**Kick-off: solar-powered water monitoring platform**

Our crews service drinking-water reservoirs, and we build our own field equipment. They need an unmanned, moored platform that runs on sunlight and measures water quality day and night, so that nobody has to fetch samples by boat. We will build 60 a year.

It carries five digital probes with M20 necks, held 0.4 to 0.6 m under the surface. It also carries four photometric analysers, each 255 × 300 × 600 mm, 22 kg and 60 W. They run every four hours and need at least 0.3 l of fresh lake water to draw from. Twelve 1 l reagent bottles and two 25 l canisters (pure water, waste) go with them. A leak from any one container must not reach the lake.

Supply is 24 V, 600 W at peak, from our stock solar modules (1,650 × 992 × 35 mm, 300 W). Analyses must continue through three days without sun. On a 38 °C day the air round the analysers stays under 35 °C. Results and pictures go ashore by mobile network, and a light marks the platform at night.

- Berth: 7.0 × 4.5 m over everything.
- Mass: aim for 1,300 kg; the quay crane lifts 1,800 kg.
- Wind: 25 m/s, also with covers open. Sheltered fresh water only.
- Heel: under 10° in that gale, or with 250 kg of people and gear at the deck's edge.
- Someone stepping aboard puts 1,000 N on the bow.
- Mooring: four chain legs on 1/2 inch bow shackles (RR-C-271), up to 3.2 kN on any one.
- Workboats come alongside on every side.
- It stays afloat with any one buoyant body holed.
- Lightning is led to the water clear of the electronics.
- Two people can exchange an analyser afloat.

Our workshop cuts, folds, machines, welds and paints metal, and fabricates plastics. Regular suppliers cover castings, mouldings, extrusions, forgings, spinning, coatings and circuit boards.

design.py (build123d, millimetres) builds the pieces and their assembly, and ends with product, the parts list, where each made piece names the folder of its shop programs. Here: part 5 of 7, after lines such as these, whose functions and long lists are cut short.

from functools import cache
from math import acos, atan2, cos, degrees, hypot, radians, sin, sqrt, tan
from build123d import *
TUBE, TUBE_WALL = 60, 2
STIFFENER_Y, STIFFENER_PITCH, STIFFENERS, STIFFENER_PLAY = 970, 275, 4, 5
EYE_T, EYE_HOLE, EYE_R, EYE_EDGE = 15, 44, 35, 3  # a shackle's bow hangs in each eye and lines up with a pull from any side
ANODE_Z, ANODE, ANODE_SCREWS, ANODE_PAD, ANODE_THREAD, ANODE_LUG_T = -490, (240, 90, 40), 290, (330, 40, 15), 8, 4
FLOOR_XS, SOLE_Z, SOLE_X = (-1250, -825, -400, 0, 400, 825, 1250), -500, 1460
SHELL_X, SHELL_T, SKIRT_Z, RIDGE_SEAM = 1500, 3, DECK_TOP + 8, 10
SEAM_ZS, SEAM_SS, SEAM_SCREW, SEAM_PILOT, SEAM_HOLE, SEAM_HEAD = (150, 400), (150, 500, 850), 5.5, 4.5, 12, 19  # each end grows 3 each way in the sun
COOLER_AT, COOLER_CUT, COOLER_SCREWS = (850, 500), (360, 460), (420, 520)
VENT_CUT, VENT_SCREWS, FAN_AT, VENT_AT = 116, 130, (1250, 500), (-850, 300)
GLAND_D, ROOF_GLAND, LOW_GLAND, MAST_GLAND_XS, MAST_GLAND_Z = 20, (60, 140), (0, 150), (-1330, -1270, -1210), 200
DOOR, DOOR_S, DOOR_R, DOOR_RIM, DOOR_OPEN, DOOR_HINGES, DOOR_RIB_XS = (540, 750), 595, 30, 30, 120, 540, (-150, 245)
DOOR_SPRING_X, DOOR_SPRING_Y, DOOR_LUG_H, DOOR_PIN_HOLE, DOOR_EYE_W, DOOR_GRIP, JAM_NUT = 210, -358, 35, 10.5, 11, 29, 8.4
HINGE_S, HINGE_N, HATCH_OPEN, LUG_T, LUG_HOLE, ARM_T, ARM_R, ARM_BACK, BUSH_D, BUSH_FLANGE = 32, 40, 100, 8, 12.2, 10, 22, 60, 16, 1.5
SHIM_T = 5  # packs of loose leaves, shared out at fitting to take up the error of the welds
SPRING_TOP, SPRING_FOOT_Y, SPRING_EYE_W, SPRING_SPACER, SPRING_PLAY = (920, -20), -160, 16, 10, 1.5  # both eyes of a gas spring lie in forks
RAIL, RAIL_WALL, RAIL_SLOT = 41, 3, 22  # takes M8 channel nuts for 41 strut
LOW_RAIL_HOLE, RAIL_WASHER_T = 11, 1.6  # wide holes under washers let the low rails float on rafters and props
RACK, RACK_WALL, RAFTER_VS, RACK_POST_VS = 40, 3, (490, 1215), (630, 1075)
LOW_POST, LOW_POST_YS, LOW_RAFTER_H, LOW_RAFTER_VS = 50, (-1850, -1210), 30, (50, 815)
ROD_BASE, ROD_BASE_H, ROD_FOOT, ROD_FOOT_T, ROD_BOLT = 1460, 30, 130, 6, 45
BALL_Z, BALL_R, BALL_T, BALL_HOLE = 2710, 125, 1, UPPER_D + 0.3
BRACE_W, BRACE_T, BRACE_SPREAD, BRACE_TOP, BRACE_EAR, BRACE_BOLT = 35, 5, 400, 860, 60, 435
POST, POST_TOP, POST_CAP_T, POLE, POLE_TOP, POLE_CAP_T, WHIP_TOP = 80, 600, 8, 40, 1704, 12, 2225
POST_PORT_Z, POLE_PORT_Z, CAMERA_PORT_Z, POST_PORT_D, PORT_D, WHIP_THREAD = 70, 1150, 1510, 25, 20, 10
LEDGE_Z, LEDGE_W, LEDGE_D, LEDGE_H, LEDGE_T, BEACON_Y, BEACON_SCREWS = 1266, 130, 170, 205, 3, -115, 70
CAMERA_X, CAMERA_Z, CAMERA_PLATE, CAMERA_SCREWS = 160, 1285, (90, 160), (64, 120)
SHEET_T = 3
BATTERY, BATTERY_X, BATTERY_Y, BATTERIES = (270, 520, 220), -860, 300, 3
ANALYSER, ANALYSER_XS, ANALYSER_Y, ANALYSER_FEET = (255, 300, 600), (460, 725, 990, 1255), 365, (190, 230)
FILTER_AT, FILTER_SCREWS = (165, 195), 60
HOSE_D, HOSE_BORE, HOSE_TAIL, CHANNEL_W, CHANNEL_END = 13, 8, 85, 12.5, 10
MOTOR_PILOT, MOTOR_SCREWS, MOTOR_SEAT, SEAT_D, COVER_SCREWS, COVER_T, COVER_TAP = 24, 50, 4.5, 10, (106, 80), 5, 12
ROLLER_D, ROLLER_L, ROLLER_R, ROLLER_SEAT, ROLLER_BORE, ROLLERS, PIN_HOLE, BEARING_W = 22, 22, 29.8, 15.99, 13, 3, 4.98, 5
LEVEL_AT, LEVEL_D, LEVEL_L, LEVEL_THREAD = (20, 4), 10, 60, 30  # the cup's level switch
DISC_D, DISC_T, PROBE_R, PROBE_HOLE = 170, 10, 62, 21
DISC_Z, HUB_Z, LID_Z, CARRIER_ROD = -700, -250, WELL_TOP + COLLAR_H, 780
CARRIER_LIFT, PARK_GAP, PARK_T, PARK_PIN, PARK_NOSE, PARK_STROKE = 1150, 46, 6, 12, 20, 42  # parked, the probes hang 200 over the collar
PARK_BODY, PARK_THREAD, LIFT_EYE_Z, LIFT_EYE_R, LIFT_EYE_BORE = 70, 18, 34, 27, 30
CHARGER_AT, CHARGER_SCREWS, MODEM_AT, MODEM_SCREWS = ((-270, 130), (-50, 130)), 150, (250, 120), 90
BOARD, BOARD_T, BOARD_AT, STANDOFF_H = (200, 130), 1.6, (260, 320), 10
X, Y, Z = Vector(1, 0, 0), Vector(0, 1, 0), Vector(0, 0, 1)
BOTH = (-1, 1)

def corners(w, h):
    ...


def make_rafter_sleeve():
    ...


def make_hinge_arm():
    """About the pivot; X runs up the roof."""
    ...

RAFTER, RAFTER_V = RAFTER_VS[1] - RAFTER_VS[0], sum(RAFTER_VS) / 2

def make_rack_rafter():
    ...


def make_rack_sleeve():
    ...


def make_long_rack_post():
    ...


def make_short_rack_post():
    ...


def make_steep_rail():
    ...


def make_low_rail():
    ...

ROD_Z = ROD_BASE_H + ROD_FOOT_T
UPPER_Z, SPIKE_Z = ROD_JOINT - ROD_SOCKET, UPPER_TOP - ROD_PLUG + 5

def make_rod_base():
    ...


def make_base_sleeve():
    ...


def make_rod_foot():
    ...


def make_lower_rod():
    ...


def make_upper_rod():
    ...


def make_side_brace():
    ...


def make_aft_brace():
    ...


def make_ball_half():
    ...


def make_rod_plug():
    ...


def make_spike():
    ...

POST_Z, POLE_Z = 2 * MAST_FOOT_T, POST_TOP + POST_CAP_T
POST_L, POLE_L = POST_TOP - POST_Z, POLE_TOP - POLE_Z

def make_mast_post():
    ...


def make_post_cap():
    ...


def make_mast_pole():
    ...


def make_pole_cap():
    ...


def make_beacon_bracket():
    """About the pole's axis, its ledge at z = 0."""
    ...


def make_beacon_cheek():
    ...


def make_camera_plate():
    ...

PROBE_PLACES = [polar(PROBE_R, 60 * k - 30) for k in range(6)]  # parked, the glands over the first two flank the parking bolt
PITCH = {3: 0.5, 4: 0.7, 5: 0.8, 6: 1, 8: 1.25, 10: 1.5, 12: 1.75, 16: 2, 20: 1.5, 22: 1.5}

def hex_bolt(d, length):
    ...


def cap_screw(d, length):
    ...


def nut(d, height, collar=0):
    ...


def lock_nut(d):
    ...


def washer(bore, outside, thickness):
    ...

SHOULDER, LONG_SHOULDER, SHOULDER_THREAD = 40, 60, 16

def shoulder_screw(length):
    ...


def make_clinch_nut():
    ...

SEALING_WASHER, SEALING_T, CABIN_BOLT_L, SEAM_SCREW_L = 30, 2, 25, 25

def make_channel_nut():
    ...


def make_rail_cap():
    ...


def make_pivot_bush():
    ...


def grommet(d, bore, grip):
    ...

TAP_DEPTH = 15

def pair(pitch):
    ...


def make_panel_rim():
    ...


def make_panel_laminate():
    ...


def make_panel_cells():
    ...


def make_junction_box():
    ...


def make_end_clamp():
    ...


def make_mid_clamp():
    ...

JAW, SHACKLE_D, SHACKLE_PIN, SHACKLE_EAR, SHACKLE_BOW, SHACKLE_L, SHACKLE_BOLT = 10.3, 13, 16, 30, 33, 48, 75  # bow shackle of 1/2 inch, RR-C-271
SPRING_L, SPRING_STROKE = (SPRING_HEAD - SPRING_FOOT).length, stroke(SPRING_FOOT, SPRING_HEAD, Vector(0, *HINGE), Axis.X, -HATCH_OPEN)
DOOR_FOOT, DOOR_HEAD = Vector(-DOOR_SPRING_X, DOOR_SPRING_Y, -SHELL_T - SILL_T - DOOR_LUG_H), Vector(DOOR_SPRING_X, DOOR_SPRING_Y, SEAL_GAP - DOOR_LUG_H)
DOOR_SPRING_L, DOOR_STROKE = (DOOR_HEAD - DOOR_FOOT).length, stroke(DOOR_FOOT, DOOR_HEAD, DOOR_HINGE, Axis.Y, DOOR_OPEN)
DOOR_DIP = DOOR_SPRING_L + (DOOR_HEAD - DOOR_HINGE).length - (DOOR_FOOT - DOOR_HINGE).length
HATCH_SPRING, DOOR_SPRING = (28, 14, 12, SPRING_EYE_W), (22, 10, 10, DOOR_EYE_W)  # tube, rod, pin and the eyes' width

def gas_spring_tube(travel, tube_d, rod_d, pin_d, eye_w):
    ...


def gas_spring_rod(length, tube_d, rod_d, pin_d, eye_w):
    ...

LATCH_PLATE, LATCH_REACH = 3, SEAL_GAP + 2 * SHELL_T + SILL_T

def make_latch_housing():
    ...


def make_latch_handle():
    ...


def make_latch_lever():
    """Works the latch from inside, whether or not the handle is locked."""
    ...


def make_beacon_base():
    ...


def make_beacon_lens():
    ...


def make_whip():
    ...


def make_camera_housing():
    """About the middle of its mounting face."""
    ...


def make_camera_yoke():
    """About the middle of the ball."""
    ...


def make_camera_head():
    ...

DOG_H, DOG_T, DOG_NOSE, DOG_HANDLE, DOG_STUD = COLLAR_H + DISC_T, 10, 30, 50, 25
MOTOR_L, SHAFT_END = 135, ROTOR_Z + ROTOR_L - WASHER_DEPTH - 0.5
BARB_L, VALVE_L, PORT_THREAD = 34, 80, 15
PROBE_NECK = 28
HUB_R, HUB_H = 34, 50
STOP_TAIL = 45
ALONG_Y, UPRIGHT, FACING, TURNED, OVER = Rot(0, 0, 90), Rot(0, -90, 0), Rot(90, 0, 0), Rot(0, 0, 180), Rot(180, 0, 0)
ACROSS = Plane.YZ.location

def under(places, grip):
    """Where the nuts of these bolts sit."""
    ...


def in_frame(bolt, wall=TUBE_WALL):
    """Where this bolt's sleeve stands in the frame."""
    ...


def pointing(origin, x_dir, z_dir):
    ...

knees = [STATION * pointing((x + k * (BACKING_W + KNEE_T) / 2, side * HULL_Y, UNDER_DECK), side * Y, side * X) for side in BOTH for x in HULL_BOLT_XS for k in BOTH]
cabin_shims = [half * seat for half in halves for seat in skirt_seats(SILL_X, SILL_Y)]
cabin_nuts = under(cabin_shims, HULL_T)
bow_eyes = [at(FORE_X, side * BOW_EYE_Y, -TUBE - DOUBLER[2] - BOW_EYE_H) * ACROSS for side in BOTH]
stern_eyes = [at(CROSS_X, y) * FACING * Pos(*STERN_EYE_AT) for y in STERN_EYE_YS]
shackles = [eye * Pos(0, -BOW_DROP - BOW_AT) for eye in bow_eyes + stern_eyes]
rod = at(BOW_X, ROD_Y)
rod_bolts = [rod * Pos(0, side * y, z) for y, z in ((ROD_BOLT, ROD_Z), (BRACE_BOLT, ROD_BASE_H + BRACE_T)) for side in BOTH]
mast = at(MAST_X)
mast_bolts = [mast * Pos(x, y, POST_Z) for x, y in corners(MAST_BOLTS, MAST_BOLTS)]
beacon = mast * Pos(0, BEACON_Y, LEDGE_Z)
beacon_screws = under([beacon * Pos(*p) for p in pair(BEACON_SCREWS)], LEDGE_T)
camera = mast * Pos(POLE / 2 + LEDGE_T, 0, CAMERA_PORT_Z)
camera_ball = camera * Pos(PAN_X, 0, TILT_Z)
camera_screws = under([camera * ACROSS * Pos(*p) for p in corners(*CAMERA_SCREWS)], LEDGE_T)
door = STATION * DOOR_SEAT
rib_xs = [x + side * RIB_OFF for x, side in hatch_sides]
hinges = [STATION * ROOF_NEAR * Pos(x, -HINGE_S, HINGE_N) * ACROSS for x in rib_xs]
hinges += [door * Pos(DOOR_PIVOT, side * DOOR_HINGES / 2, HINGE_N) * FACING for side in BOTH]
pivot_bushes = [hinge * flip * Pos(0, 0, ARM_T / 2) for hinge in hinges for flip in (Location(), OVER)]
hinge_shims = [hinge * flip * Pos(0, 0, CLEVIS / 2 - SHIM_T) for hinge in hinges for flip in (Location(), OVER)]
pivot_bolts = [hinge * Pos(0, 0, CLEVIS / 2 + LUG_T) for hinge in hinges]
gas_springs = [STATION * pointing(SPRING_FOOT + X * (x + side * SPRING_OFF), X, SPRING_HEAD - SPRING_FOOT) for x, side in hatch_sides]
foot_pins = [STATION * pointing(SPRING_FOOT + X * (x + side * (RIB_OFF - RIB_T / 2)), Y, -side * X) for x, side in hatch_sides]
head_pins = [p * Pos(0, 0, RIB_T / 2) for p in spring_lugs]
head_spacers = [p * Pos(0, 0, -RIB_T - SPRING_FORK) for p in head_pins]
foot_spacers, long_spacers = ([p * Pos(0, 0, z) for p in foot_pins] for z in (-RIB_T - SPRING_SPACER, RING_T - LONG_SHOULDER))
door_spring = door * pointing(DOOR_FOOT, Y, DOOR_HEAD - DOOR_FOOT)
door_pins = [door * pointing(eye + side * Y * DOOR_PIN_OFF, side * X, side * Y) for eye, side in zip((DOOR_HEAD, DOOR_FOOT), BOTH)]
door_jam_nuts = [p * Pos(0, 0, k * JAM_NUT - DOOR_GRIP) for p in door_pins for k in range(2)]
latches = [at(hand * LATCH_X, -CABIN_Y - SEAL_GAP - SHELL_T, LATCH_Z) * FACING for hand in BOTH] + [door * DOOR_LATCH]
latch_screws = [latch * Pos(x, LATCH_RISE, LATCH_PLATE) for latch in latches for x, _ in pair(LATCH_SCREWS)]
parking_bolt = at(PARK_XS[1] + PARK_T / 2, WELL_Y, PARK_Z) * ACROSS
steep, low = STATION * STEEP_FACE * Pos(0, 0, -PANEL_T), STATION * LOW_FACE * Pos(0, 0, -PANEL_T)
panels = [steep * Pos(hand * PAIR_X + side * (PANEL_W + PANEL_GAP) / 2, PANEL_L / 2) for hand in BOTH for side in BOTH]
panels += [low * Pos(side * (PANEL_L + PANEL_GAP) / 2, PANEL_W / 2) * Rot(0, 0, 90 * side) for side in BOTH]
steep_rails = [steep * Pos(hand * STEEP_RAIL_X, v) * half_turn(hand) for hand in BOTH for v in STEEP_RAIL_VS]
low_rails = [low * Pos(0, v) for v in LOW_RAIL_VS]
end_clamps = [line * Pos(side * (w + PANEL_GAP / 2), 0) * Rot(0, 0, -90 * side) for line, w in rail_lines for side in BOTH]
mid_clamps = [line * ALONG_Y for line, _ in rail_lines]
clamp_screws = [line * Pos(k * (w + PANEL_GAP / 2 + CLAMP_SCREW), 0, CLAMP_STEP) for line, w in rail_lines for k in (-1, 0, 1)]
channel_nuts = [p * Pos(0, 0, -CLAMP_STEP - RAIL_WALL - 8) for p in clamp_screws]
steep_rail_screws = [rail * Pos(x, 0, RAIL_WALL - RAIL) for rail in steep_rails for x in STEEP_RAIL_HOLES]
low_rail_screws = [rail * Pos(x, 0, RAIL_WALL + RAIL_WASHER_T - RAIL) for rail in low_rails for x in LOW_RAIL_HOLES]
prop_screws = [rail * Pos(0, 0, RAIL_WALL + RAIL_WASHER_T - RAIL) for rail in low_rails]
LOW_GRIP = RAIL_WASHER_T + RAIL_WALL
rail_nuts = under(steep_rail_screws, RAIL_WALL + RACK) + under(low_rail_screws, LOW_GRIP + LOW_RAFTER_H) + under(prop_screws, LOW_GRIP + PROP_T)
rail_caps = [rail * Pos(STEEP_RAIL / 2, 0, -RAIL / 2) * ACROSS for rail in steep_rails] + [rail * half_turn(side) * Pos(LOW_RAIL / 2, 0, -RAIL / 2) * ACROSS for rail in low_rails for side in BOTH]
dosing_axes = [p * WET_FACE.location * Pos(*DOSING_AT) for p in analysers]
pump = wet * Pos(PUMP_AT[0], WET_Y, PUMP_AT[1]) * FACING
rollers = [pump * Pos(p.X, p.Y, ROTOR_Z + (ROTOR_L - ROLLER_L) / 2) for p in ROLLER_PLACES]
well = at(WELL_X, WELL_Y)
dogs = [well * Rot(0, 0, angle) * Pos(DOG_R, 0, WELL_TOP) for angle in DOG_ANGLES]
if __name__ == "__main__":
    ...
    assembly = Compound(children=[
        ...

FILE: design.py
        door_spring * gas_spring_rod(DOOR_SPRING_L, *DOOR_SPRING),  # Door spring rod-1
        *[p * hex_bolt(10, 50) for p in door_pins],  # Door pin
        *[p * nut(10, JAM_NUT) for p in door_jam_nuts],  # Door jam nut
        *[p * lock_nut(10) for p in under(door_pins, DOOR_GRIP + LUG_T)],  # Door pin nut
        *[p * make_hinge_arm() for p in hinges],  # Hinge arm

        *[p * make_pivot_bush() for p in pivot_bushes],  # Pivot bush
        *[p * washer(LUG_HOLE, 24, SHIM_T) for p in hinge_shims],  # Hinge shim
        *[p * shoulder_screw(SHOULDER) for p in pivot_bolts],  # Pivot bolt
        *[p * lock_nut(10) for p in under(pivot_bolts, SHOULDER)],  # Pivot nut
        *[steep * pointing((x, RACK_POST_VS[0], -RAIL - RACK), -Z, Y) * make_long_rack_post() for x in rib_xs],  # Long rack post
        *[steep * pointing((x, RACK_POST_VS[1], -RAIL - RACK), -Z, Y) * make_short_rack_post() for x in rib_xs],  # Short rack post
        *[steep * Pos(x, RAFTER_V, -RAIL - RACK / 2) * ALONG_Y * make_rack_rafter() for x in rib_xs],  # Rack rafter
        *[p * gas_spring_tube(SPRING_STROKE, *HATCH_SPRING) for p in gas_springs],  # Gas spring tube
        *[p * gas_spring_rod(SPRING_L, *HATCH_SPRING) for p in gas_springs],  # Gas spring rod
        *[p * shoulder_screw(LONG_SHOULDER) for p in foot_pins],  # Foot pin
        *[p * shoulder_screw(SHOULDER) for p in head_pins],  # Head pin
        *[p * washer(LUG_HOLE, 20, SPRING_SPACER) for p in head_spacers + foot_spacers],  # Eye spacer
        *[p * washer(LUG_HOLE, 20, 2 * SPRING_SPACER) for p in long_spacers],  # Long eye spacer
        *[p * lock_nut(10) for p in under(foot_pins, LONG_SHOULDER)],  # Foot pin nut
        *[p * lock_nut(10) for p in under(head_pins, SHOULDER)],  # Head pin nut
        *[p * make_latch_housing() for p in latches],  # Latch housing
        *[p * make_latch_handle() for p in latches],  # Latch handle
        *[p * make_latch_lever() for p in latches],  # Latch lever
        *[p * cap_screw(5, 10) for p in latch_screws],  # Latch screw
        *[p * make_clinch_nut() for p in under(latch_screws, LATCH_PLATE + SHELL_T)],  # Latch nut
        *[p * make_steep_rail() for p in steep_rails],  # Steep rail
        *[p * make_low_rail() for p in low_rails],  # Low rail
        *[p * cap_screw(8, 55) for p in steep_rail_screws],  # Steep rail screw
        *[p * cap_screw(8, 50) for p in low_rail_screws],  # Low rail screw
        *[p * cap_screw(8, 25) for p in prop_screws],  # Prop screw
        *[p * OVER * washer(8.4, 16, RAIL_WASHER_T) for p in low_rail_screws + prop_screws],  # Rail washer
        *[p * Pos(0, 0, RACK_WALL - RAIL_WALL - RACK) * make_rack_sleeve() for p in steep_rail_screws],  # Rack sleeve
        *[p * Pos(0, 0, TUBE_WALL - LOW_GRIP - LOW_RAFTER_H) * make_rafter_sleeve() for p in low_rail_screws],  # Rafter sleeve
        *[p * lock_nut(8) for p in rail_nuts],  # Rail nut
        *[p * make_channel_nut() for p in channel_nuts],  # Channel nut
        *[p * make_rail_cap() for p in rail_caps],  # Rail cap
        *[p * make_panel_rim() for p in panels],  # Panel rim
        *[p * make_panel_laminate() for p in panels],  # Panel laminate
        *[p * make_panel_cells() for p in panels],  # Panel cells
        *[p * make_junction_box() for p in panels],  # Junction box
        *[p * make_end_clamp() for p in end_clamps],  # End clamp
        *[p * make_mid_clamp() for p in mid_clamps],  # Mid clamp
        *[p * cap_screw(8, 35) for p in clamp_screws],  # Clamp screw
        rod * Pos(0, 0, ROD_BASE_H / 2) * ALONG_Y * make_rod_base(),  # Rod base-1
        *[in_frame(p) * Pos(0, 0, TUBE) * make_base_sleeve() for p in rod_bolts],  # Base sleeve
        rod * Pos(0, 0, ROD_BASE_H) * make_rod_foot(),  # Rod foot-1
        rod * Pos(0, 0, ROD_Z) * make_lower_rod(),  # Lower rod-1
        rod * Pos(0, 0, UPPER_Z) * make_upper_rod(),  # Upper rod-1
        *[rod * Rot(0, 0, 90 * side) * make_side_brace() for side in BOTH],  # Side brace
        rod * make_aft_brace(),  # Aft brace-1
        *[rod * Pos(0, 0, BALL_Z) * flip * make_ball_half() for flip in (Location(), OVER)],  # Ball half
        rod * Pos(0, 0, SPIKE_Z) * make_rod_plug(),  # Rod plug-1
        rod * Pos(0, 0, SPIKE_Z) * make_spike(),  # Spike-1
        *[p * hex_bolt(10, 110) for p in rod_bolts],  # Rod bolt
        *[p * lock_nut(10) for p in under(rod_bolts[:2], ROD_Z + TUBE) + under(rod_bolts[2:], ROD_BASE_H + BRACE_T + TUBE)],  # Rod nut
        mast * Pos(0, 0, POST_Z + POST_L / 2) * UPRIGHT * make_mast_post(),  # Mast post-1
        mast * Pos(0, 0, POST_TOP) * make_post_cap(),  # Post cap-1
        mast * Pos(0, 0, POLE_Z + POLE_L / 2) * UPRIGHT * make_mast_pole(),  # Mast pole-1
        mast * Pos(0, 0, POLE_TOP) * make_pole_cap(),  # Pole cap-1
        mast * Pos(0, 0, LEDGE_Z) * make_beacon_bracket(),  # Beacon bracket-1
        *[mast * Pos(side * (LEDGE_W - LEDGE_T) / 2, -POLE / 2, LEDGE_Z) * ACROSS * make_beacon_cheek() for side in BOTH],  # Beacon cheek
        mast * Pos(POLE / 2, 0, CAMERA_PORT_Z) * ACROSS * make_camera_plate(),  # Camera plate-1
        *[p * hex_bolt(10, 30) for p in mast_bolts],  # Mast bolt
        mast * Pos(POST / 2, 0, POST_PORT_Z) * ACROSS * grommet(POST_PORT_D, 21.5, TUBE_WALL),  # Post grommet-1
        mast * Pos(0, -POLE / 2 - LEDGE_T, POLE_PORT_Z) * FACING * grommet(PORT_D, 6.5, TUBE_WALL + LEDGE_T),  # Pole grommet-1
        *[p * lock_nut(10) for p in under(mast_bolts, POST_Z)],  # Mast nut
        mast * Pos(0, 0, POLE_TOP + POLE_CAP_T) * make_whip(),  # Whip antenna-1
        beacon * make_beacon_base(),  # Beacon base-1
        beacon * make_beacon_lens(),  # Beacon lens-1
        camera * make_camera_housing(),  # Camera housing-1
        camera_ball * make_camera_yoke(),  # Camera yoke-1
        camera_ball * make_camera_head(),  # Camera head-1
        *[p * cap_screw(6, 16) for p in beacon_screws + camera_screws],  # Mast unit screw
    ])

    STEEL, ALLOY, EXTRUDED = "stainless steel 304", "aluminium 5052-H32", "aluminium 6063-T6"
    ORANGE, BLACK = "#d8351a paint", "black plastic"

    def made(material, finish, *names, **more):
        return {name: {"folder": name.lower().replace(" ", "_").replace("-", "_"), "material": material, "finish": finish, **more} for name in names}

    def bought(what, finish, grams, material=None, threads=(), **more):
        return {"bought": what, "finish": finish, "grams": grams, **({"material": material} if material else {}), **({"threads": list(threads)} if threads else {}), **more}

    def standard(what, *names):
        return {name: {"bought": what, "finish": "stainless steel", "material": STEEL} for name in names}

    def thread(male, d, start, end, x=0, y=0, pitch=None):
        return {"male": male, "d": d, "pitch": pitch or PITCH[d], "from": [x, y, start], "to": [x, y, end]}

    def tapped(d, holes):
        return [thread(False, d, 0, TAP_DEPTH, x, y) for x, y in holes]

    PANEL = "solar module 60 cells 300 W 32 V, 1650 x 992 x 35"
    PHOTOMETER = "photometric water analyser 24 V 60 W, with stepper dosing pump and RS485"
    DOME = "4G dome camera with pan and tilt stepper motors, 24 V 12 W IP66"
    BEACON = "LED marine beacon 24 V 3 W"
    GEAR_MOTOR = "DC gear motor 24 V 60 W, 10:1, 300 rpm, 1.5 N m"
    GAS_SPRING = "gas spring 28/14, 550 N, 430 stroke, with swivel eyes and end damping, locking when extended, with a release that stays set"
    DOOR_STAY = "gas spring 22/10, 150 N, 210 stroke, with swivel eyes and end damping, locking when extended"
    DOG = "quarter-turn hatch dog with friction washer, on a post M10, grip 40, 1 kN"
    PARKING_BOLT = "spring-loaded index bolt 12, M20 x 1.5, with rest position"
    LINING = "closed-cell polyurethane foam, sprayed 20 thick"
    LATCH = "sealed quarter-turn compression latch with T-handle and lock, grip 21, 3 kN"
    SEAL = "self-adhesive hollow EPDM sponge seal 20 x 14, 0.04 N/mm at 4 of squeeze"
    FILTER = "5 inch filter housing with 100 um screen"
    probe_thread = [thread(True, 20, PROBE_NECK, 0)]

    pieces = {
        **made(STEEL, "stainless steel", "Side rail", "Bow rail", "Stern rail", "Cross member", "Fore member", "Bearer", "Outrigger", "Bow beam", "Fore beam", "Brace beam", "Stern stub", "Mast beam", "Mast gusset", "Tube cap", "Ledger"),
        **made(STEEL, "stainless steel", "Mooring eye", "Bow eye", "Eye doubler", "Earth leg", "Earth plate", "Frame tab", "Fender loop", "Front post", "Rear post", "Low rafter", "Sign post", "Mast plate", "Float strap", "Float stay", "Hold-down"),
        **made(STEEL, "stainless steel", "Rail sleeve", "Bearer sleeve", "Outrigger sleeve", "Rafter sleeve", "Rack sleeve", "Base sleeve", "Rod foot", "Lower rod", "Upper rod", "Side brace", "Aft brace", "Rod plug", "Spike"),
        **made(STEEL, "stainless steel", "Mast post", "Post cap", "Mast pole", "Beacon bracket", "Beacon cheek", "Camera plate", "Pump roller"),
        **made(STEEL, "stainless steel", "Pole cap", threads=[thread(False, 10, POLE_CAP_T, 0)]),
        **made(STEEL, "chrome", "Ball half"),
        **made("mild steel S235", "#5a4438 paint", "Rod base"),
        **made(ALLOY, "#4a5560 paint", "Walkway", "Front prop", "Rear prop"),
        **made(EXTRUDED, "#4a5560 paint", "Middle stiffener", "End stiffener"),
        **made(ALLOY, "white paint", "Notice board"),
        **made("HDPE", "#2c2f33 plastic", "Edge pipe"),
        **made("HDPE", "#f2571f plastic", "Float tube", "Float end", "Float saddle", "Float stop"),
        **made("HDPE", BLACK, "Spill tray"),
        **made("PP", "white plastic", "Bottle rack"),
        **made(ALLOY, ORANGE, "Hull bottom", "Hull side", "Hull floor", "Hull skid", "Gunwale", "End deck", "Deck sill", "Hull knee", "Bolt backing", "Well flange"),
        **made(ALLOY, ORANGE, "Anode pad", threads=[thread(False, ANODE_THREAD, ANODE_PAD[2], 0, x, y) for x, y in pair(ANODE_SCREWS)]),
        **made(ALLOY, "light grey paint", "Sole", "Bilge pad", "Battery cradle", "Battery cleat", "Tray end", "Shelf leg", "Shelf brace", "Step"),
        **made(EXTRUDED, ORANGE, "Probe well", "Long rack post", "Short rack post", "Rack rafter", "Hatch sill", "Door rib", "Door cross rib"),
        **made(ALLOY, ORANGE, "Near shell", "Far shell", "Ring frame", "Hinge lug", "Buoy hook", "Left hatch", "Right hatch", "Hatch rib", "Latch rail", "Hinge arm"),
        **made(ALLOY, ORANGE, "Door", "Door frame", "Door stop", "Door lug", "Parking lug", "Parking stop", "Spring cheek", "Spring lug"),
        **made("ASA", "#d8351a plastic", "Cabin end"),
        **made(ALLOY, "aluminium", "Shelf", "Wet panel", "Cup bracket", "Control box", "Earth tab"),
        **made(EXTRUDED, "aluminium", "Steep rail", "Low rail", "Landing rib"),
        **made("aluminium 6061-T6", "blue anodised aluminium", "Pump housing"),
        **made("aluminium 6061-T6", "aluminium", "Pump rotor"),
        **made("acetal (POM)", "white plastic", "Probe disc", "Well spigot", "Frame pad"),
        **made("acetal (POM)", "white plastic", "Well lid", threads=[thread(False, GLAND_D, DISC_T, 0, p.X, p.Y) for p in PROBE_PLACES[:2]]),
        **made("acrylic", "clear", "Pump cover", "Cup wall", "Cup lid", "Lid spigot"),
        **made("PVC", "grey plastic", "Cup base", "Standpipe", "Well liner", "Well collar", "Liner ring"),
        **made("PC", "clear", "Box cover"),
        **made("FR4", "green", "Controller board"),
        **standard("ISO4017 M12x120", "Hull bolt"),
        **standard("ISO4017 M12x90", "Strap bolt"),
        **standard("ISO4017 M10x110", "Rod bolt"),
        **standard("ISO4017 M10x80", "Stay bolt"),
        **standard("ISO4017 M10x50", "Door pin"),
        **standard("ISO4017 M10x30", "Mast bolt"),
        **standard("ISO4017 M8x25", "Hold-down bolt"),
        **standard("ISO4017 M8x20", "Panel bolt", "Earth bolt"),
        **standard("ISO4017 M8x16", "Anode screw"),
        **standard("ISO4017 M6x16", "Shelf bolt"),
        **standard("ISO4762 M8x55", "Steep rail screw"),
        **standard("ISO4762 M8x50", "Low rail screw"),
        **standard("ISO4762 M8x35", "Clamp screw"),
        **standard("ISO4762 M8x25", "Prop screw"),
        **standard("ISO4762 M6x16", "Filter screw", "Shell screw", "Mast unit screw"),
        **standard("ISO4762 M6x12", "Analyser screw"),
        **standard("ISO4762 M5x35", "Cup screw", "Sign screw"),
        **standard("ISO4762 M5x16", "Motor screw"),
        **standard("ISO4762 M5x14", "Pump cover screw"),
        **standard("ISO4762 M5x12", "Pad screw", "Rotor screw"),
        **standard("ISO4762 M5x10", "DIN screw", "Device screw", "Box cover screw", "Latch screw"),
        **standard("ISO4762 M3x6", "Board screw"),
        **standard("ISO7040 M16", "Shackle nut"),
        **standard("ISO7040 M12", "Strap nut", "Hull nut", "Carrier nut"),
        **standard("ISO7040 M10", "Stay nut", "Rod nut", "Mast nut", "Pivot nut", "Foot pin nut", "Head pin nut", "Door pin nut", "Dog nut"),
        **standard("ISO7040 M8", "Hold-down nut", "Rail nut", "Earth nut"),
        **standard("ISO7040 M6", "Shelf nut"),
        **standard("ISO7040 M5", "Sign nut", "Cup nut", "DIN nut"),
        **standard("ISO4032 M10", "Door jam nut"),
        **standard("ISO7089 M8", "Rail washer"),
        **standard("ISO4035 M20x1.5", "Probe nut", "Gland nut", "Parking nut"),
        **standard("ISO4035 M10", "Level nut"),
        **standard("CLINCH M5", "Clinch nut", "Latch nut"),
        **standard("ISO2338 5x30", "Roller pin"),
        **standard("BEARING 625", "Bearing outer ring", "Bearing inner ring"),
        "Carrier rod": bought(f"stainless threaded rod M12 x {CARRIER_ROD}", "stainless steel", 620, STEEL, [thread(True, 12, 0, CARRIER_ROD)]),
        "Strap stud": bought("stainless weld stud M12 x 25", "stainless steel", 20, STEEL, [thread(True, 12, 0, 23)]),
        **dict.fromkeys(("Cabin nut", "Panel nut"), bought("self-locking all-metal clinch nut M8", "stainless steel", 4, STEEL, [thread(False, 8, 5.5, -1.4)])),
        "Cabin bolt": bought("hexagon bolt M8 x 25 with captive bonded sealing washer 30", "stainless steel", 24, STEEL, [thread(True, 8, 0, -CABIN_BOLT_L)]),
        "Seam screw": bought("tapping screw 5.5 x 25 with captive bonded sealing washer 19", "stainless steel", 8, STEEL, [thread(True, SEAM_SCREW, 0, -SEAM_SCREW_L, pitch=-1.8)]),
        "Hull washer": bought("large washer ISO 7093 M12", "stainless steel", 22, STEEL),
        "Bolt bush": bought("insulating flanged bush for M12, glass-filled", BLACK, 7, "PA6-GF30"),
        "Hinge shim": bought("pack of shims 12 x 24, 5 in all", "white plastic", 2, "PA6"),
        "Cabin shim": bought("self-adhesive pack of peelable aluminium shims 9 x 30, 6 in all", "aluminium", 10, ALLOY),
        "End sleeve": bought("compression limiter for M8, 11 x 4", "stainless steel", 1, STEEL),
        "Eye spacer": bought("distance sleeve 12 x 20 x 10", "white plastic", 2, "PA6"),
        "Long eye spacer": bought("distance sleeve 12 x 20 x 20", "white plastic", 4, "PA6"),
        "Earth lug": bought("tinned and sealed crimp lug M8 for 16 mm2", "zinc steel", 12, "copper"),
        "Large earth lug": bought("tinned and sealed crimp lug M8 for 70 mm2", "zinc steel", 35, "copper"),
        "Anode": bought("magnesium hull anode for fresh water, 1.5 kg, with steel strap", "zinc steel", 1500),
        "Float core": bought("two-part polyurethane resin for rigid closed-cell flotation foam, 32 kg/m3", "#e8e0c0 plastic", 21500),
        "Strap liner": bought("self-adhesive EPDM strip 50 x 3", "black rubber", 180, "rubber EPDM"),
        "Battery pad": bought("self-adhesive sponge strip 46 x 8", "black rubber", 40, "foam"),
        "Cradle pad": bought("self-adhesive sponge strip 46 x 8, short", "black rubber", 20, "foam"),
        "End clamp": bought("solar module end clamp for 35 frames", "aluminium", 35, EXTRUDED),
        "Mid clamp": bought("solar module mid clamp for 35 frames, with earthing pins", "aluminium", 30, EXTRUDED),
        "Roller sleeve": bought("distance sleeve 5 x 8 x 12", "stainless steel", 3, STEEL),
        "Roller shim": bought("shim DIN 988 5 x 8 x 0.5", "stainless steel", 0.1, STEEL),
        "Rotor washer": bought("large washer ISO 7093 M5", "stainless steel", 1.5, STEEL),
        "Rotor key": bought("parallel key DIN 6885 3 x 3 x 16", "steel", 1, "steel C45"),
        **dict.fromkeys(("Pivot bolt", "Head pin"), bought("shoulder screw ISO 7379 12 x 40, M10", "stainless steel", 61, STEEL, [thread(True, 10, -SHOULDER, -SHOULDER - SHOULDER_THREAD)])),
        "Foot pin": bought("shoulder screw ISO 7379 12 x 60, M10", "stainless steel", 79, STEEL, [thread(True, 10, -LONG_SHOULDER, -LONG_SHOULDER - SHOULDER_THREAD)]),
        "Pivot bush": bought("flanged nylon bush 12 x 16 x 5", "white plastic", 1, "PA6"),
        "Channel nut": bought("channel nut M8 for 41 strut", "stainless steel", 35, STEEL, [thread(False, 8, 8, 0)]),
        "Board spacer": bought("hexagon spacer M3 x 10", "brass", 1.5, "brass C360", [thread(False, 3, 0, STANDOFF_H)]),
        "Rail cap": bought("end cap for 41 strut", BLACK, 25, "HDPE"),
        "Pipe clip": bought("stainless P-clip 63", "#2c2f33 paint", 110, STEEL),
        "Float plug": bought("breather plug M20 with membrane and seal", "#b9b08a plastic", 60, "PA6", [thread(True, 20, 0, -12)]),
        "Tyre": bought("scooter tyre 3.00-10", "black rubber", 2200, "rubber NR"),
        "Fender rope": bought("rope 8 mm, 1 m", "#7fc08a plastic", 35, "rope", flexible=True),
        "Side lashing": bought("rope 8 mm, 1.6 m", "#7fc08a plastic", 55, "rope", flexible=True),
        "Stern lashing": bought("rope 8 mm, 1.8 m", "#7fc08a plastic", 60, "rope", flexible=True),
        "Bow lashing": bought("rope 8 mm, 2 m", "#7fc08a plastic", 70, "rope", flexible=True),
        "Shackle": bought("bolt-type bow shackle 1/2 inch, working load 2 t", "stainless steel", 250, "stainless steel 316"),
        "Shackle pin": bought("shackle bolt 16", "stainless steel", 150, "stainless steel 316", [thread(True, 16, -2 * JAW - 1.5 * SHACKLE_D, -SHACKLE_BOLT)]),
        "Mooring chain": bought("mooring chain 10 mm with enlarged end link", "stainless steel", 950, "stainless steel 316"),
        "Lifebuoy": bought("lifebuoy 710", "orange plastic", 2500, "HDPE"),
        "Skin fitting": bought("skin fitting M20", "white plastic", 20, "acetal (POM)", [thread(True, 20, 0, -24)]),
        "Outlet tail": bought("twin hose tail M20 for 19 and 8 bore, with flap valve", "white plastic", 45, "acetal (POM)", [thread(False, 20, 0, 30)]),
        "Bilge pump": bought("automatic bilge pump 24 V 30 W with its own level switch", "red plastic", 450, "ABS"),
        "Leak switch": bought("leak float switch 24 V", "white plastic", 80, "PP"),
        "Battery": bought("LiFePO4 battery 25.6 V 200 Ah with protection circuit, thermistor, terminal fuse, and a charge counter that reports by isolated RS485", "#23303f plastic", 42000),
        "Pole boot": bought("insulating boot for a battery pole 24", "black rubber", 15, "rubber EPDM"),
        "Reagent bottle": bought("reagent bottle 1 l, filled", "#8a5a22 plastic", 1100, "HDPE"),
        "Pure water tank": bought("canister 25 l, filled with pure water", "white plastic", 26000, "HDPE"),
        "Waste tank": bought("canister 25 l with level switch, half full", "#2f62b5 plastic", 13500, "HDPE"),
        "Analyser cabinet": bought(PHOTOMETER, "#e6e6e0 paint", 19000, threads=tapped(6, corners(*ANALYSER_FEET))),
        "Analyser window": bought(PHOTOMETER, "clear", 400),
        "Analyser display": bought(PHOTOMETER, "#16202e plastic", 300),
        "Dosing pump": bought(PHOTOMETER, BLACK, 500),
        "Dosing rotor": bought(PHOTOMETER, "stainless steel", 60),
        "Valve manifold": bought(PHOTOMETER, "#c9b98c plastic", 600),
        "Reaction cell": bought(PHOTOMETER, "#6f8fa8 plastic", 700),
        "Gear motor": bought(GEAR_MOTOR, "black paint", 1500, threads=[thread(False, 5, -SHEET_T, -SHEET_T - TAP_DEPTH, x, y) for x, y in corners(MOTOR_SCREWS, MOTOR_SCREWS)]),
        "Motor shaft": bought(GEAR_MOTOR, "steel", 50, threads=[thread(False, 5, SHAFT_END, SHAFT_END - TAP_DEPTH)]),
        "Pump hose": bought("peristaltic pump tube 13 x 8", "#e8dcc0 rubber", 35, "silicone", tube=HOSE_D),
        "Filter head": bought(FILTER, "#2f62b5 plastic", 220, "PP", tapped(6, pair(FILTER_SCREWS))),
        "Filter bowl": bought(FILTER, "clear", 200, "PET"),
        "Hose coupler": bought("barbed coupler for 8 bore", "white plastic", 3, "acetal (POM)"),
        "Tube clip": bought("ear clip 13", "stainless steel", 2, STEEL),
        "Hose clip": bought("ear clip 12", "stainless steel", 2, STEEL),
        "Large hose clip": bought("ear clip 25", "stainless steel", 6, STEEL),
        "Hose barb": bought("hose barb M12 for 8 bore", "white plastic", 6, "acetal (POM)", [thread(True, 12, 0, -PORT_THREAD)]),
        "Drain valve": bought("direct-acting solenoid valve 24 V 5 W, M12", BLACK, 150, threads=[thread(True, 12, 0, -PORT_THREAD)]),
        "Level switch": bought("conductive level switch 24 V, M10", "white plastic", 25, "PP", [thread(True, LEVEL_D, 0, -LEVEL_THREAD)]),
        "DIN rail": bought("top hat rail 35 x 7.5", "zinc steel", 120, "galvanised steel DX51D"),
        "Solar isolator": bought("DC isolator 2-pole 32 A 250 V, rail clip", "white plastic", 240),
        "Surge arrester": bought("DC surge arrester 100 V, rail clip", "#d9892b plastic", 220),
        "Battery breaker": bought("DC circuit breaker 2-pole 100 A, rail clip", "white plastic", 300),
        "Contactor": bought("contactor 24 V coil 4 W, 40 A, rail clip", "grey plastic", 380),
        "Fuse block": bought("fuse block 24 V 150 A with minus bar, 7 ways: 63, 40, 15, 15, 10, 3 and 2 A, rail clip", "grey plastic", 520),
        "Cooler relay": bought("relay 24 V coil 1 W, 25 A DC, rail clip", "grey plastic", 90),
        "Line arrester": bought("surge arrester for a 24 V line, rail clip", "#d9892b plastic", 110),
        "Galvanic isolator": bought("potted galvanic isolator 1.2 V with spark gap, 100 kA, IP68, with M8 tab and 70 mm2 lead", BLACK, 300),
        "Steep charger": bought("MPPT solar charger 100 V in, 24 V 50 A", "#1f6fb5 paint", 2400, threads=tapped(5, pair(CHARGER_SCREWS))),
        "Low charger": bought("MPPT solar charger 100 V in, 24 V 30 A", "#1f6fb5 paint", 2100, threads=tapped(5, pair(CHARGER_SCREWS))),
        "Modem": bought("4G data logger 24 V 3 W with clock, 8 GB store, position receiver and DC-blocking aerial arrester", "black paint", 400, threads=tapped(5, pair(MODEM_SCREWS))),
        "Stop button": bought("latching emergency stop switch 22 mm, 24 V 6 A, IP67", "red plastic", 60, threads=[thread(True, 22, 0, -STOP_TAIL)]),
        "Button nut": bought("ring nut M22 x 1.5", BLACK, 3, "PA6", [thread(False, 22, 0, 6)]),
        "Entry plate": bought("self-adhesive membrane cable entry plate", "grey rubber", 350, "rubber EPDM"),
        "Probe hub": bought("RS485 hub 24 V IP68, 5 ways", BLACK, 250, threads=[thread(False, 12, 0, HUB_H)]),
        "Eye nut": bought("eye nut DIN 582 M12", "stainless steel", 170, STEEL, [thread(False, 12, 0, 14)]),
        "Parking bolt body": bought(PARKING_BOLT, "stainless steel", 220, STEEL, [thread(True, PARK_NOSE, 0, -PARK_THREAD)]),
        "Parking bolt": bought(PARKING_BOLT, "stainless steel", 150, STEEL),
        "Intake strainer": bought("intake strainer M20", "stainless steel", 350, "stainless steel 316", probe_thread),
        "Temperature probe": bought("Pt1000 temperature probe 24 V RS485", BLACK, 350, threads=probe_thread),
        "pH probe": bought("glass electrode pH probe 24 V RS485", BLACK, 350, threads=probe_thread),
        "Oxygen probe": bought("optical dissolved oxygen probe 24 V RS485", BLACK, 450, threads=probe_thread),
        "Conductivity probe": bought("conductivity probe 24 V RS485", BLACK, 400, threads=probe_thread),
        "Turbidity probe": bought("infrared turbidity probe 24 V RS485", BLACK, 500, threads=probe_thread),
        "Hatch seal": bought(SEAL, "black rubber", 230, "foam"),
        "Door seal": bought(SEAL, "black rubber", 135, "foam"),
        "Well seal": bought("self-adhesive closed-cell EPDM sponge ring 224 x 240 x 6", "black rubber", 6, "foam"),
        "Rod seal": bought("bonded sealing washer M12 with thread lip", "stainless steel", 5, STEEL),
        "Dog post": bought(DOG, "stainless steel", 125, STEEL, [thread(True, 10, 0, -DOG_STUD)]),
        "Well dog": bought(DOG, "stainless steel", 95, STEEL),
        "Cabin bedding": bought("self-adhesive closed-cell EPDM strip 60 wide", "black rubber", 300, "foam"),
        "Seam bedding": bought("elastic polyurethane adhesive sealant", "grey rubber", 850, "rubber"),
        **{f"{name} lining": bought(LINING, "#e8e0c0 plastic", grams, "foam") for name, grams in (("Left", 1340), ("Middle", 780), ("Right", 1170), ("End", 1040), ("Hatch", 700), ("Door", 200))},
        "Cabin cooler": bought("compressor cabinet air conditioner 24 V 250 W, 600 W of cooling, with thermostat and gasket, for sloping roofs", "white paint", 21000, threads=tapped(6, corners(*COOLER_SCREWS))),
        "Vent fan": bought("hooded filter fan 24 V 5 W with self-closing shutter", "white plastic", 600, threads=tapped(6, corners(VENT_SCREWS, VENT_SCREWS))),
        "Vent": bought("hooded filter vent with self-closing shutter", "white plastic", 350, "ASA", tapped(6, corners(VENT_SCREWS, VENT_SCREWS))),
        "Cable gland": bought("cable gland M20 x 1.5", BLACK, 12, "PA6", [thread(True, 20, 0, -14)]),
        "Hose gland": bought("gland M20 x 1.5 for 12, IP68", BLACK, 12, "PA6", [thread(True, 20, 0, -14)]),
        "Probe gland": bought("cable gland M20 x 1.5 for 6, IP68", BLACK, 12, "PA6", [thread(True, 20, 0, -14)]),
        "Post grommet": bought("rubber grommet 25", "black rubber", 2, "rubber EPDM"),
        "Pole grommet": bought("rubber grommet 20", "black rubber", 3, "rubber EPDM"),
        "Gas spring tube": bought(GAS_SPRING, "black paint", 950, STEEL),
        "Gas spring rod": bought(GAS_SPRING, "chrome", 800, STEEL),
        "Door spring tube": bought(DOOR_STAY, "black paint", 400, STEEL),
        "Door spring rod": bought(DOOR_STAY, "chrome", 270, STEEL),
        "Latch housing": bought(LATCH, BLACK, 70),
        "Latch handle": bought(LATCH, "stainless steel", 130),
        "Latch lever": bought("inside release lever for an 8 square spindle, with clamp screw", "red plastic", 60, "PA6-GF30"),
        "Panel rim": bought(PANEL, "#e4e7ea paint", 2700, EXTRUDED),
        "Panel laminate": bought(PANEL, "white plastic", 14800),
        "Panel cells": bought(PANEL, "#0d1430 plastic", 700),
        "Junction box": bought(PANEL, BLACK, 300),
        "Whip antenna": bought("whip antenna for 4G and position, M10", "#c9cdd0 plastic", 150, threads=[thread(True, 10, 0, -POLE_CAP_T)]),
        "Beacon base": bought(BEACON, "#f0d9a8 plastic", 600, threads=tapped(6, pair(BEACON_SCREWS))),
        "Beacon lens": bought(BEACON, "#c8101a plastic", 300),
        "Camera housing": bought(DOME, "#d5dae0 paint", 1700, threads=[{**t, "from": [0, *t["from"][:2]], "to": [TAP_DEPTH, *t["to"][:2]]} for t in tapped(6, corners(*CAMERA_SCREWS))]),
        "Camera yoke": bought(DOME, BLACK, 450),
        "Camera head": bought(DOME, BLACK, 350),
    }

    def copies(name, *numbers):
        return [f"{name}-{k}" for k in numbers]

    def series(name, count, first=1):
        return copies(name, *range(first, first + count))

    def one(*names):
        return [f"{name}-1" for name in names]

    def share(k, counts):
        """The copies of the k-th of several like assemblies."""
        return [copy for name, count in counts.items() for copy in series(name, count, k * count + 1)]

    def xyz(v):
        return [round(c, 4) for c in Vector(v)]

    def normal(place):
        return Plane(place).z_dir

    # Bodies and joints
    HANDS = ("left", "right")
    HATCHES, LEAVES = one("Left hatch", "Right hatch"), ("left hatch", "right hatch", "door")
    LATCHES = ("left latch", "right latch", "door latch")
    DOGS = [f"well dog {k + 1}" for k in range(len(dogs))]
    SPRINGS = [{part: f"{kind} spring {part}-{k}" for part in ("tube", "rod")} for kind, k in (("Gas", 1), ("Gas", 2), ("Gas", 3), ("Gas", 4), ("Door", 1))]
    PANEL_PARTS = ("Panel rim", "Panel laminate", "Panel cells", "Junction box")
    ANALYSER_PARTS = ("Analyser cabinet", "Analyser window", "Analyser display", "Dosing pump", "Dosing rotor", "Valve manifold", "Reaction cell")
    PROBES = one("Intake strainer", "Temperature probe", "pH probe", "Oxygen probe", "Conductivity probe", "Turbidity probe")
    ON_LEAF = {"Latch housing": 1, "Latch screw": 2, "Latch nut": 2, "Hinge arm": 2, "Pivot bush": 4}
    ON_HATCH = {
        **dict.fromkeys(("Latch rail", "Hatch lining", "Earth lug", "Earth bolt", "Earth nut"), 1),
        **dict.fromkeys(("Hatch rib", "Long rack post", "Short rack post", "Rack rafter", "Spring lug", "Head pin", "Eye spacer", "Head pin nut", "Steep rail", "Rail cap", "Mid clamp", *PANEL_PARTS), 2),
        **dict.fromkeys(("Rack sleeve", "Steep rail screw", "Rail nut", "End clamp"), 4),
        **dict.fromkeys(("Channel nut", "Clamp screw"), 6),
    }
    bodies = {
        "frame": one("Side rail"),
        **{LEAVES[k]: [HATCHES[k], *share(k, ON_LEAF), *share(k, ON_HATCH)] for k in range(2)},
        "door": [*one("Door", "Door cross rib", "Door lining", "Door lug", "Door pin", "Door pin nut"), *series("Door jam nut", 2), *series("Door rib", 2), *share(2, ON_LEAF)],
        **{name: share(k, {"Latch handle": 1, "Latch lever": 1}) for k, name in enumerate(LATCHES)},
        **{f"spring {part} {k}": [copy] for k, spring in enumerate(SPRINGS, 1) for part, copy in spring.items()},
        "probe carrier": [*one("Carrier rod", "Probe disc", "Well spigot", "Well lid", "Hose gland", "Probe gland", "Rod seal", "Probe hub", "Eye nut"), *series("Carrier nut", 4), *PROBES, *series("Probe nut", 6), "Hose clip-1"],
        "parking bolt": one("Parking bolt"),
        **{name: copies("Well dog", k) for k, name in enumerate(DOGS, 1)},
        "pump rotor": [*one("Pump rotor", "Motor shaft", "Rotor key", "Rotor washer", "Rotor screw"), *series("Roller pin", ROLLERS), *series("Roller sleeve", ROLLERS), *series("Roller shim", 2 * ROLLERS), *series("Bearing inner ring", 2 * ROLLERS)],
        **{f"roller {k + 1}": share(k, {"Pump roller": 1, "Bearing outer ring": 2}) for k in range(ROLLERS)},
        **{f"dosing rotor {k}": copies("Dosing rotor", k) for k in range(1, 5)},
        **{f"mooring {k + 1}": share(k, {"Shackle": 1, "Shackle pin": 1, "Shackle nut": 1}) for k in range(4)},
        **{f"chain {k}": copies("Mooring chain", k) for k in range(1, 5)},
        "camera yoke": one("Camera yoke"),
        "camera head": one("Camera head"),
    }

    def joint(name, kind, on, moves, place, axis, **more):
        return {"name": name, "type": kind, "on": on, "moves": moves, "at": xyz(place.position), "axis": xyz(axis), **more}

    joints = [
        *[joint(LEAVES[k], "hinge", "frame", LEAVES[k], hinges[2 * k], -X, range=[0, HATCH_OPEN], after={LATCHES[k]: 90}, holds_by=[*SPRINGS[k + 1].values()]) for k in range(2)],
        joint("door", "hinge", "frame", "door", hinges[4], -normal(hinges[4]), range=[0, DOOR_OPEN], after={"door latch": 90}, holds_by=[*SPRINGS[4].values()]),
        *[joint(name, "hinge", LEAVES[k], name, latches[k], -normal(latches[k]), range=[0, 90], holds_by=share(k, {"Latch housing": 1, "Latch handle": 1})) for k, name in enumerate(LATCHES)],
        *[joint(f"spring swing {k}", "hinge", "frame", f"spring tube {k}", p, -X) for k, p in enumerate(gas_springs, 1)],
        *[joint(f"spring stroke {k}", "slide", f"spring tube {k}", f"spring rod {k}", p, normal(p), range=[0, round(SPRING_STROKE, 2)]) for k, p in enumerate(gas_springs, 1)],
        joint("spring swing 5", "hinge", "frame", "spring tube 5", door_spring, normal(hinges[4])),
        joint("spring stroke 5", "slide", "spring tube 5", "spring rod 5", door_spring, normal(door_spring), range=[-round(DOOR_DIP, 2), round(DOOR_STROKE, 2)]),
        *[joint(name, "hinge", "frame", name, dogs[k], -Z, range=[0, 90], holds_by=share(k, {"Dog post": 1, "Well dog": 1})) for k, name in enumerate(DOGS)],
        joint("parking bolt", "slide", "frame", "parking bolt", parking_bolt, X, range=[0, PARK_STROKE], holds_by=one("Parking bolt body", "Parking bolt")),
        joint("probe lift", "slide", "frame", "probe carrier", well, Z, range=[0, CARRIER_LIFT], comes_out=True, holds_by="hand", after={"parking bolt": PARK_STROKE, **dict.fromkeys(DOGS, 90)}),
        joint("sample pump", "hinge", "frame", "pump rotor", pump, Y),
        *[joint(f"roller {k}", "hinge", "pump rotor", f"roller {k}", p, Y) for k, p in enumerate(rollers, 1)],
        *[joint(f"dosing pump {k}", "hinge", "frame", f"dosing rotor {k}", p, Y) for k, p in enumerate(dosing_axes, 1)],
        *[joint(f"shackle {k}", "ball", "frame", f"mooring {k}", p * Pos(0, -EYE_HOLE / 2), Z, slack=True) for k, p in enumerate(bow_eyes + stern_eyes, 1)],
        *[joint(f"chain {k}", "hinge", f"mooring {k}", f"chain {k}", p, normal(p), slack=True) for k, p in enumerate(shackles, 1)],
        joint("camera pan", "hinge", "frame", "camera yoke", camera_ball, Z, range=[-175, 175]),
        joint("camera tilt", "hinge", "camera yoke", "camera head", camera_ball, Y, range=[-10, 80]),
    ]
    loops = [{"between": [f"spring rod {k + 1}", LEAVES[k // 2]], "at": xyz((p * Pos(0, 0, SPRING_L)).position), "axis": xyz(X)} for k, p in enumerate(gas_springs)]
    loops.append({"between": ["spring rod 5", "door"], "at": xyz((door * Pos(DOOR_HEAD)).position), "axis": xyz(normal(hinges[4]))})
    stops = [
        *[{"joint": LEAVES[k], "at": 0, "between": [HATCHES[k], f"Hatch seal-{k + 1}"]} for k in range(2)],
        *[{"joint": LEAVES[k], "at": HATCH_OPEN, "between": [*SPRINGS[k + 1].values()]} for k in range(2)],
        {"joint": "door", "at": 0, "between": one("Door", "Door seal")},
        {"joint": "door", "at": DOOR_OPEN, "between": ["Hinge arm-5", "Door stop-1"]},
        *[{"joint": "parking bolt", "at": end, "between": one("Parking bolt", "Parking bolt body")} for end in (0, PARK_STROKE)],
        {"joint": "probe lift", "at": 0, "between": one("Well lid", "Well collar")},
        {"joint": "probe lift", "at": CARRIER_LIFT, "between": one("Eye nut", "Parking stop")},
    ]
    drives = [
        {"joint": "sample pump", "by": one("Gear motor", "Motor shaft"), "rated": 1.5, "peak": 4, "speed": 1800},
        *[{"joint": f"dosing pump {k}", "by": [f"Dosing pump-{k}", f"Dosing rotor-{k}"], "rated": 0.4, "peak": 0.5, "speed": 600} for k in range(1, 5)],
        {"joint": "camera pan", "by": one("Camera housing", "Camera yoke"), "rated": 0.3, "peak": 0.5, "speed": 60},
        {"joint": "camera tilt", "by": one("Camera yoke", "Camera head"), "rated": 0.2, "peak": 0.3, "speed": 45},
    ]

    # Joins
    def join(how, firsts, seconds):
        return [[a, b, how] for a in firsts for b in seconds]

    def paired(how, firsts, seconds):
        """Each of the seconds joins the first in whose turn it stands."""
        return [[firsts[k * len(firsts) // len(seconds)], b, how] for k, b in enumerate(seconds)]

    SIDES, CROSS, BEARERS = series("Side rail", 2), ["Fore member-1", *series("Cross member", 2)], series("Bearer", 2)
    HULL_SIDES, FLOORS, SHELLS = series("Hull side", 2), series("Hull floor", len(FLOOR_XS)), one("Near shell", "Far shell")
    KNEES, SILLS, LUGS = series("Hull knee", len(knees)), series("Deck sill", 2), series("Hinge lug", 2 * len(hinges))
    DECKS = ["End deck-1", "Gunwale-1", "Gunwale-1", "End deck-2", "End deck-1", "Gunwale-2", "Gunwale-2", "End deck-2"]  # under each hull bolt
    MODULES = series("Solar isolator", 2) + series("Surge arrester", 2) + one("Battery breaker", "Contactor", "Fuse block", "Cooler relay", "Line arrester")
    LININGS = one("Left lining", "Middle lining", "Right lining")
    SMALL_BARBS = one("Intake strainer", "Filter head", "Filter head") + series("Hose coupler", 2) + one("Hose barb", "Drain valve") + series("Outlet tail", 2)
    # Screws in tapped holes go in with thread locker and pipe threads with sealant; neither is listed as a join
    joins = [
        *join("weld", SIDES, one("Bow rail") + CROSS),
        *join("weld", CROSS[1:], BEARERS),
        *paired("weld", BEARERS, series("Outrigger", 4)),
        *paired("weld", SIDES, series("Outrigger", 4)),
        *join("weld", CROSS[:2], series("Bow beam", 2)),
        *join("weld", one("Fore member", "Bow rail"), one("Fore beam", "Brace beam")),
        *join("weld", one("Stern rail"), series("Stern stub", 4)),
        *paired("weld", CROSS[2:] * 2 + SIDES, series("Stern stub", 4)),
        *join("weld", one("Mast beam"), [CROSS[0], "Tube cap-5", "Mast plate-1"]),
        *join("weld", one("Mast gusset"), one("Mast beam", "Fore member")),
        *paired("weld", one("Bow rail", "Stern rail"), series("Tube cap", 4)),
        *paired("weld", CROSS[1:], series("Ledger", 4)),
        *join("weld", CROSS[2:], series("Mooring eye", 2)),
        *join("weld", CROSS[:1], series("Eye doubler", 2)),
        *paired("weld", series("Eye doubler", 2), series("Bow eye", 2)),
        *paired("weld", CROSS[1:] * 2, series("Strap stud", 8)),
        *[j for firsts in (CROSS[1::-1], series("Earth plate", 2)) for j in paired("weld", firsts, series("Earth leg", 2))],
        *paired("weld", [CROSS[1], "Brace beam-1"], series("Frame tab", 2)),
        *paired("weld", [SHELLS[0], SHELLS[0], *SILLS, SILLS[0], "End deck-1"], series("Earth tab", 6)),
        *paired("weld", SIDES, series("Fender loop", 12)),
        *[j for post in ("Front post", "Rear post") for ends in (CROSS[1:], series("Low rafter", 2)) for j in paired("weld", ends, series(post, 2))],
        *join("weld", CROSS[2:], series("Sign post", 2)),
        *[j for name, count in (("Float end", 4), ("Float saddle", 8), ("Float stop", 4)) for j in paired("weld", series("Float tube", 2), series(name, count))],
        *paired("glue", series("Float strap", 8), series("Strap liner", 8)),
        *paired("weld", copies("Float strap", 1, 4, 5, 8), series("Float stay", 4)),
        *[j for name, count in (("Middle stiffener", 2 * STIFFENERS), ("End stiffener", 4 * STIFFENERS)) for j in paired("weld", series("Walkway", 2), series(name, count))],
        *join("weld", one("Walkway"), one("Front prop", "Rear prop")),
        *paired("clamp", series("Edge pipe", 2), series("Pipe clip", 4)),
        *paired("tie", SIDES, series("Side lashing", 2)),
        *join("tie", one("Bow rail"), ["Side lashing-3", "Bow lashing-1"]),
        *join("tie", one("Stern rail"), series("Stern lashing", 2)),
        *paired("linked", series("Fender rope", 6) + series("Side lashing", 3) + series("Stern lashing", 2) + one("Bow lashing"), series("Tyre", 12)),
        *paired("linked", series("Fender rope", 6), series("Fender loop", 12)),
        *join("weld", one("Hull bottom"), [*HULL_SIDES, *FLOORS, *series("Hull skid", 2), *series("End deck", 2), *one("Probe well", "Bilge pad")]),
        *join("weld", HULL_SIDES, [*FLOORS, "Sole-1", *series("End deck", 2)]),
        *paired("weld", HULL_SIDES, series("Gunwale", 2)),
        *join("weld", series("Gunwale", 2), series("End deck", 2)),
        *paired("weld", series("End deck", 2), SILLS),
        *join("weld", series("Gunwale", 2), SILLS),
        *join("weld", SILLS[:1], SILLS[1:]),
        *[j for firsts in (HULL_SIDES, DECKS, series("Bolt backing", 8)) for j in paired("weld", firsts, KNEES)],
        *paired("weld", DECKS, series("Bolt backing", 8)),
        *paired("weld", HULL_SIDES, series("Anode pad", 2)),
        *join("weld", one("Probe well"), one("Well flange")),
        *join("glue", one("Well collar", "Liner ring"), one("Well liner")),
        *join("glue", one("Well collar"), series("Well seal", 2)),
        *join("rests", one("Well collar"), one("Well flange")),
        *paired("press", SILLS, series("Cabin nut", len(cabin_nuts))),  # the sheet is swaged into the shank's groove
        *join("press", one("Wet panel"), series("Panel nut", 4)),
        *paired("glue", SILLS, series("Cabin bedding", 2)),
        *paired("glue", SILLS, series("Cabin shim", len(cabin_shims))),
        *join("weld", one("Sole"), [*one("Probe well", "Battery cradle", "Step"), *series("Battery cleat", 2), *series("Tray end", 4), *series("Shelf leg", 4)]),
        *join("weld", one("Shelf brace"), ["Sole-1", *copies("Shelf leg", 2, 3)]),
        *join("weld", one("Shelf"), one("Landing rib")),
        *paired("glue", series("Battery cleat", 2) + one("Hold-down"), series("Battery pad", 3)),
        *join("glue", one("Battery cradle"), series("Cradle pad", 2)),
        *paired("press", series("Battery", BATTERIES), series("Pole boot", 2 * BATTERIES)),
        *join("rests", one("Spill tray"), one("Sole")),
        *join("rests", series("Reagent bottle", 12) + one("Bottle rack", "Pure water tank", "Waste tank"), one("Spill tray")),
        *join("weld", one("Wet panel"), one("Cup bracket")),
        *paired("press", series("Pump roller", ROLLERS), series("Bearing outer ring", 2 * ROLLERS)),
        *join("press", one("Pump rotor"), series("Roller pin", ROLLERS)),
        *join("clamp", one("Pump housing"), one("Pump hose")),  # wedged in its channels; the clips against the housing keep the rollers from dragging it in
        *join("press", one("Pump hose"), series("Hose coupler", 2)),
        *join("clamp", one("Pump hose"), series("Tube clip", 2)),
        *paired("clamp", SMALL_BARBS, series("Hose clip", 9)),
        *paired("clamp", one("Standpipe", "Bilge pump") + series("Outlet tail", 2), series("Large hose clip", 4)),
        *join("glue", one("Cup base"), one("Cup wall", "Standpipe")),
        *join("glue", one("Cup lid"), one("Lid spigot")),
        *join("rests", one("Cup lid"), one("Cup wall")),
        *join("press", one("Control box"), series("Clinch nut", 4)),
        *join("snap", MODULES, one("DIN rail")),
        *join("glue", one("Control box"), one("Entry plate")),
        *join("weld", SHELLS[:1], SHELLS[1:] + LUGS[:8]),
        *join("weld", SHELLS[1:], [*LUGS[8:], *series("Door stop", 2), *series("Parking lug", 2), "Door frame-1"]),
        *join("weld", series("Parking lug", 2), one("Parking stop")),
        *join("weld", SHELLS, series("Ring frame", 4) + series("Spring cheek", 4)),
        *join("weld", SHELLS[:1], series("Hatch sill", 2)),
        *paired("weld", series("Hatch sill", 2), series("Ring frame", 4)),
        *join("glue", SHELLS, series("Seam bedding", 2)),
        *[j for name in ("Seam bedding", "End lining") for j in paired("glue", series("Cabin end", 2), series(name, 2))],
        *join("glue", SHELLS[1:], LININGS + one("Door seal")),
        *paired("glue", HATCHES, series("Hatch lining", 2)),
        *join("glue", one("Door"), one("Door lining")),
        *join("weld", one("Door"), series("Door rib", 2) + copies("Hinge arm", 5, 6)),
        *join("weld", one("Door cross rib"), one("Door") + series("Door rib", 2)),
        *join("weld", copies("Door rib", 2), one("Door lug")),
        *paired("weld", one("Door", "Door frame"), series("Door lug", 2)),
        *paired("clamp", series("Latch handle", 3), series("Latch lever", 3)),
        *join("glue", SHELLS[:1], series("Hatch seal", 2)),
        *join("weld", SHELLS[1:], one("Buoy hook")),
        *join("rests", one("Lifebuoy"), one("Buoy hook", "Far shell")),
        *[j for name in ("Hatch rib", "Spring lug", "Hinge arm", "Long rack post", "Short rack post") for j in paired("weld", HATCHES, series(name, 4))],
        *paired("weld", HATCHES, series("Latch rail", 2)),
        *paired("weld", series("Latch rail", 2), series("Hatch rib", 4)),
        *[j for name in ("Long rack post", "Short rack post") for j in paired("weld", series("Rack rafter", 4), series(name, 4))],
        *paired("press", series("Hinge arm", 6), series("Pivot bush", 12)),
        *[j for part in ("Panel rim", "Panel cells", "Junction box") for j in paired("glue", series("Panel laminate", 6), series(part, 6))],
        *paired("press", HATCHES + one("Door"), series("Latch nut", 6)),
        *[j for k in range(3) for j in join("clamp", series("Panel rim", 2, 2 * k + 1), series("Mid clamp", 2, 2 * k + 1))],
        *[j for k in range(6) for j in join("clamp", copies("Panel rim", k + 1), series("End clamp", 4, k // 2 * 4 + 1)[k % 2::2])],
        *paired("press", series("Steep rail", 4), series("Rail cap", 4)),  # the plugs are ribbed
        *paired("press", series("Low rail", 2), series("Rail cap", 4, 5)),
        *join("weld", one("Lower rod"), [*one("Rod foot", "Upper rod", "Aft brace"), *series("Side brace", 2)]),
        *join("weld", one("Upper rod"), [*series("Ball half", 2), "Rod plug-1"]),
        *paired("weld", one("Ball half", "Rod plug"), ["Ball half-2", "Spike-1"]),
        *join("weld", one("Mast post"), ["Mast plate-2", "Post cap-1"]),
        *join("weld", one("Mast pole"), one("Post cap", "Pole cap", "Beacon bracket", "Camera plate")),
        *join("weld", one("Beacon bracket"), series("Beacon cheek", 2)),
    ]

    # Order of assembly
    def put(names, way=None, travel=None):
        return [{"put": names, **({"from": xyz(way), "travel": travel} if way else {})}]

    def moved(names, *path):
        return [{"put": names, "path": [xyz(move) for move in path]}]

    def placed(names, how):
        return [{"put": [name], "in_place": how} for name in names]

    def fitted(name, places, travel, first=1):
        """Each copy comes along its own axis; those that come the same way go in together."""
        ways = {}
        for k, place in enumerate(places, first):
            ways.setdefault(tuple(xyz(normal(place))), []).append(f"{name}-{k}")
        return [step for way, names in ways.items() for step in put(names, Vector(way), travel)]

    def sideways(names, axis, travel):
        """The first half from one side, the rest from the other."""
        half = len(names) // 2
        return put(names[:half], -axis, travel) + put(names[half:], axis, travel)
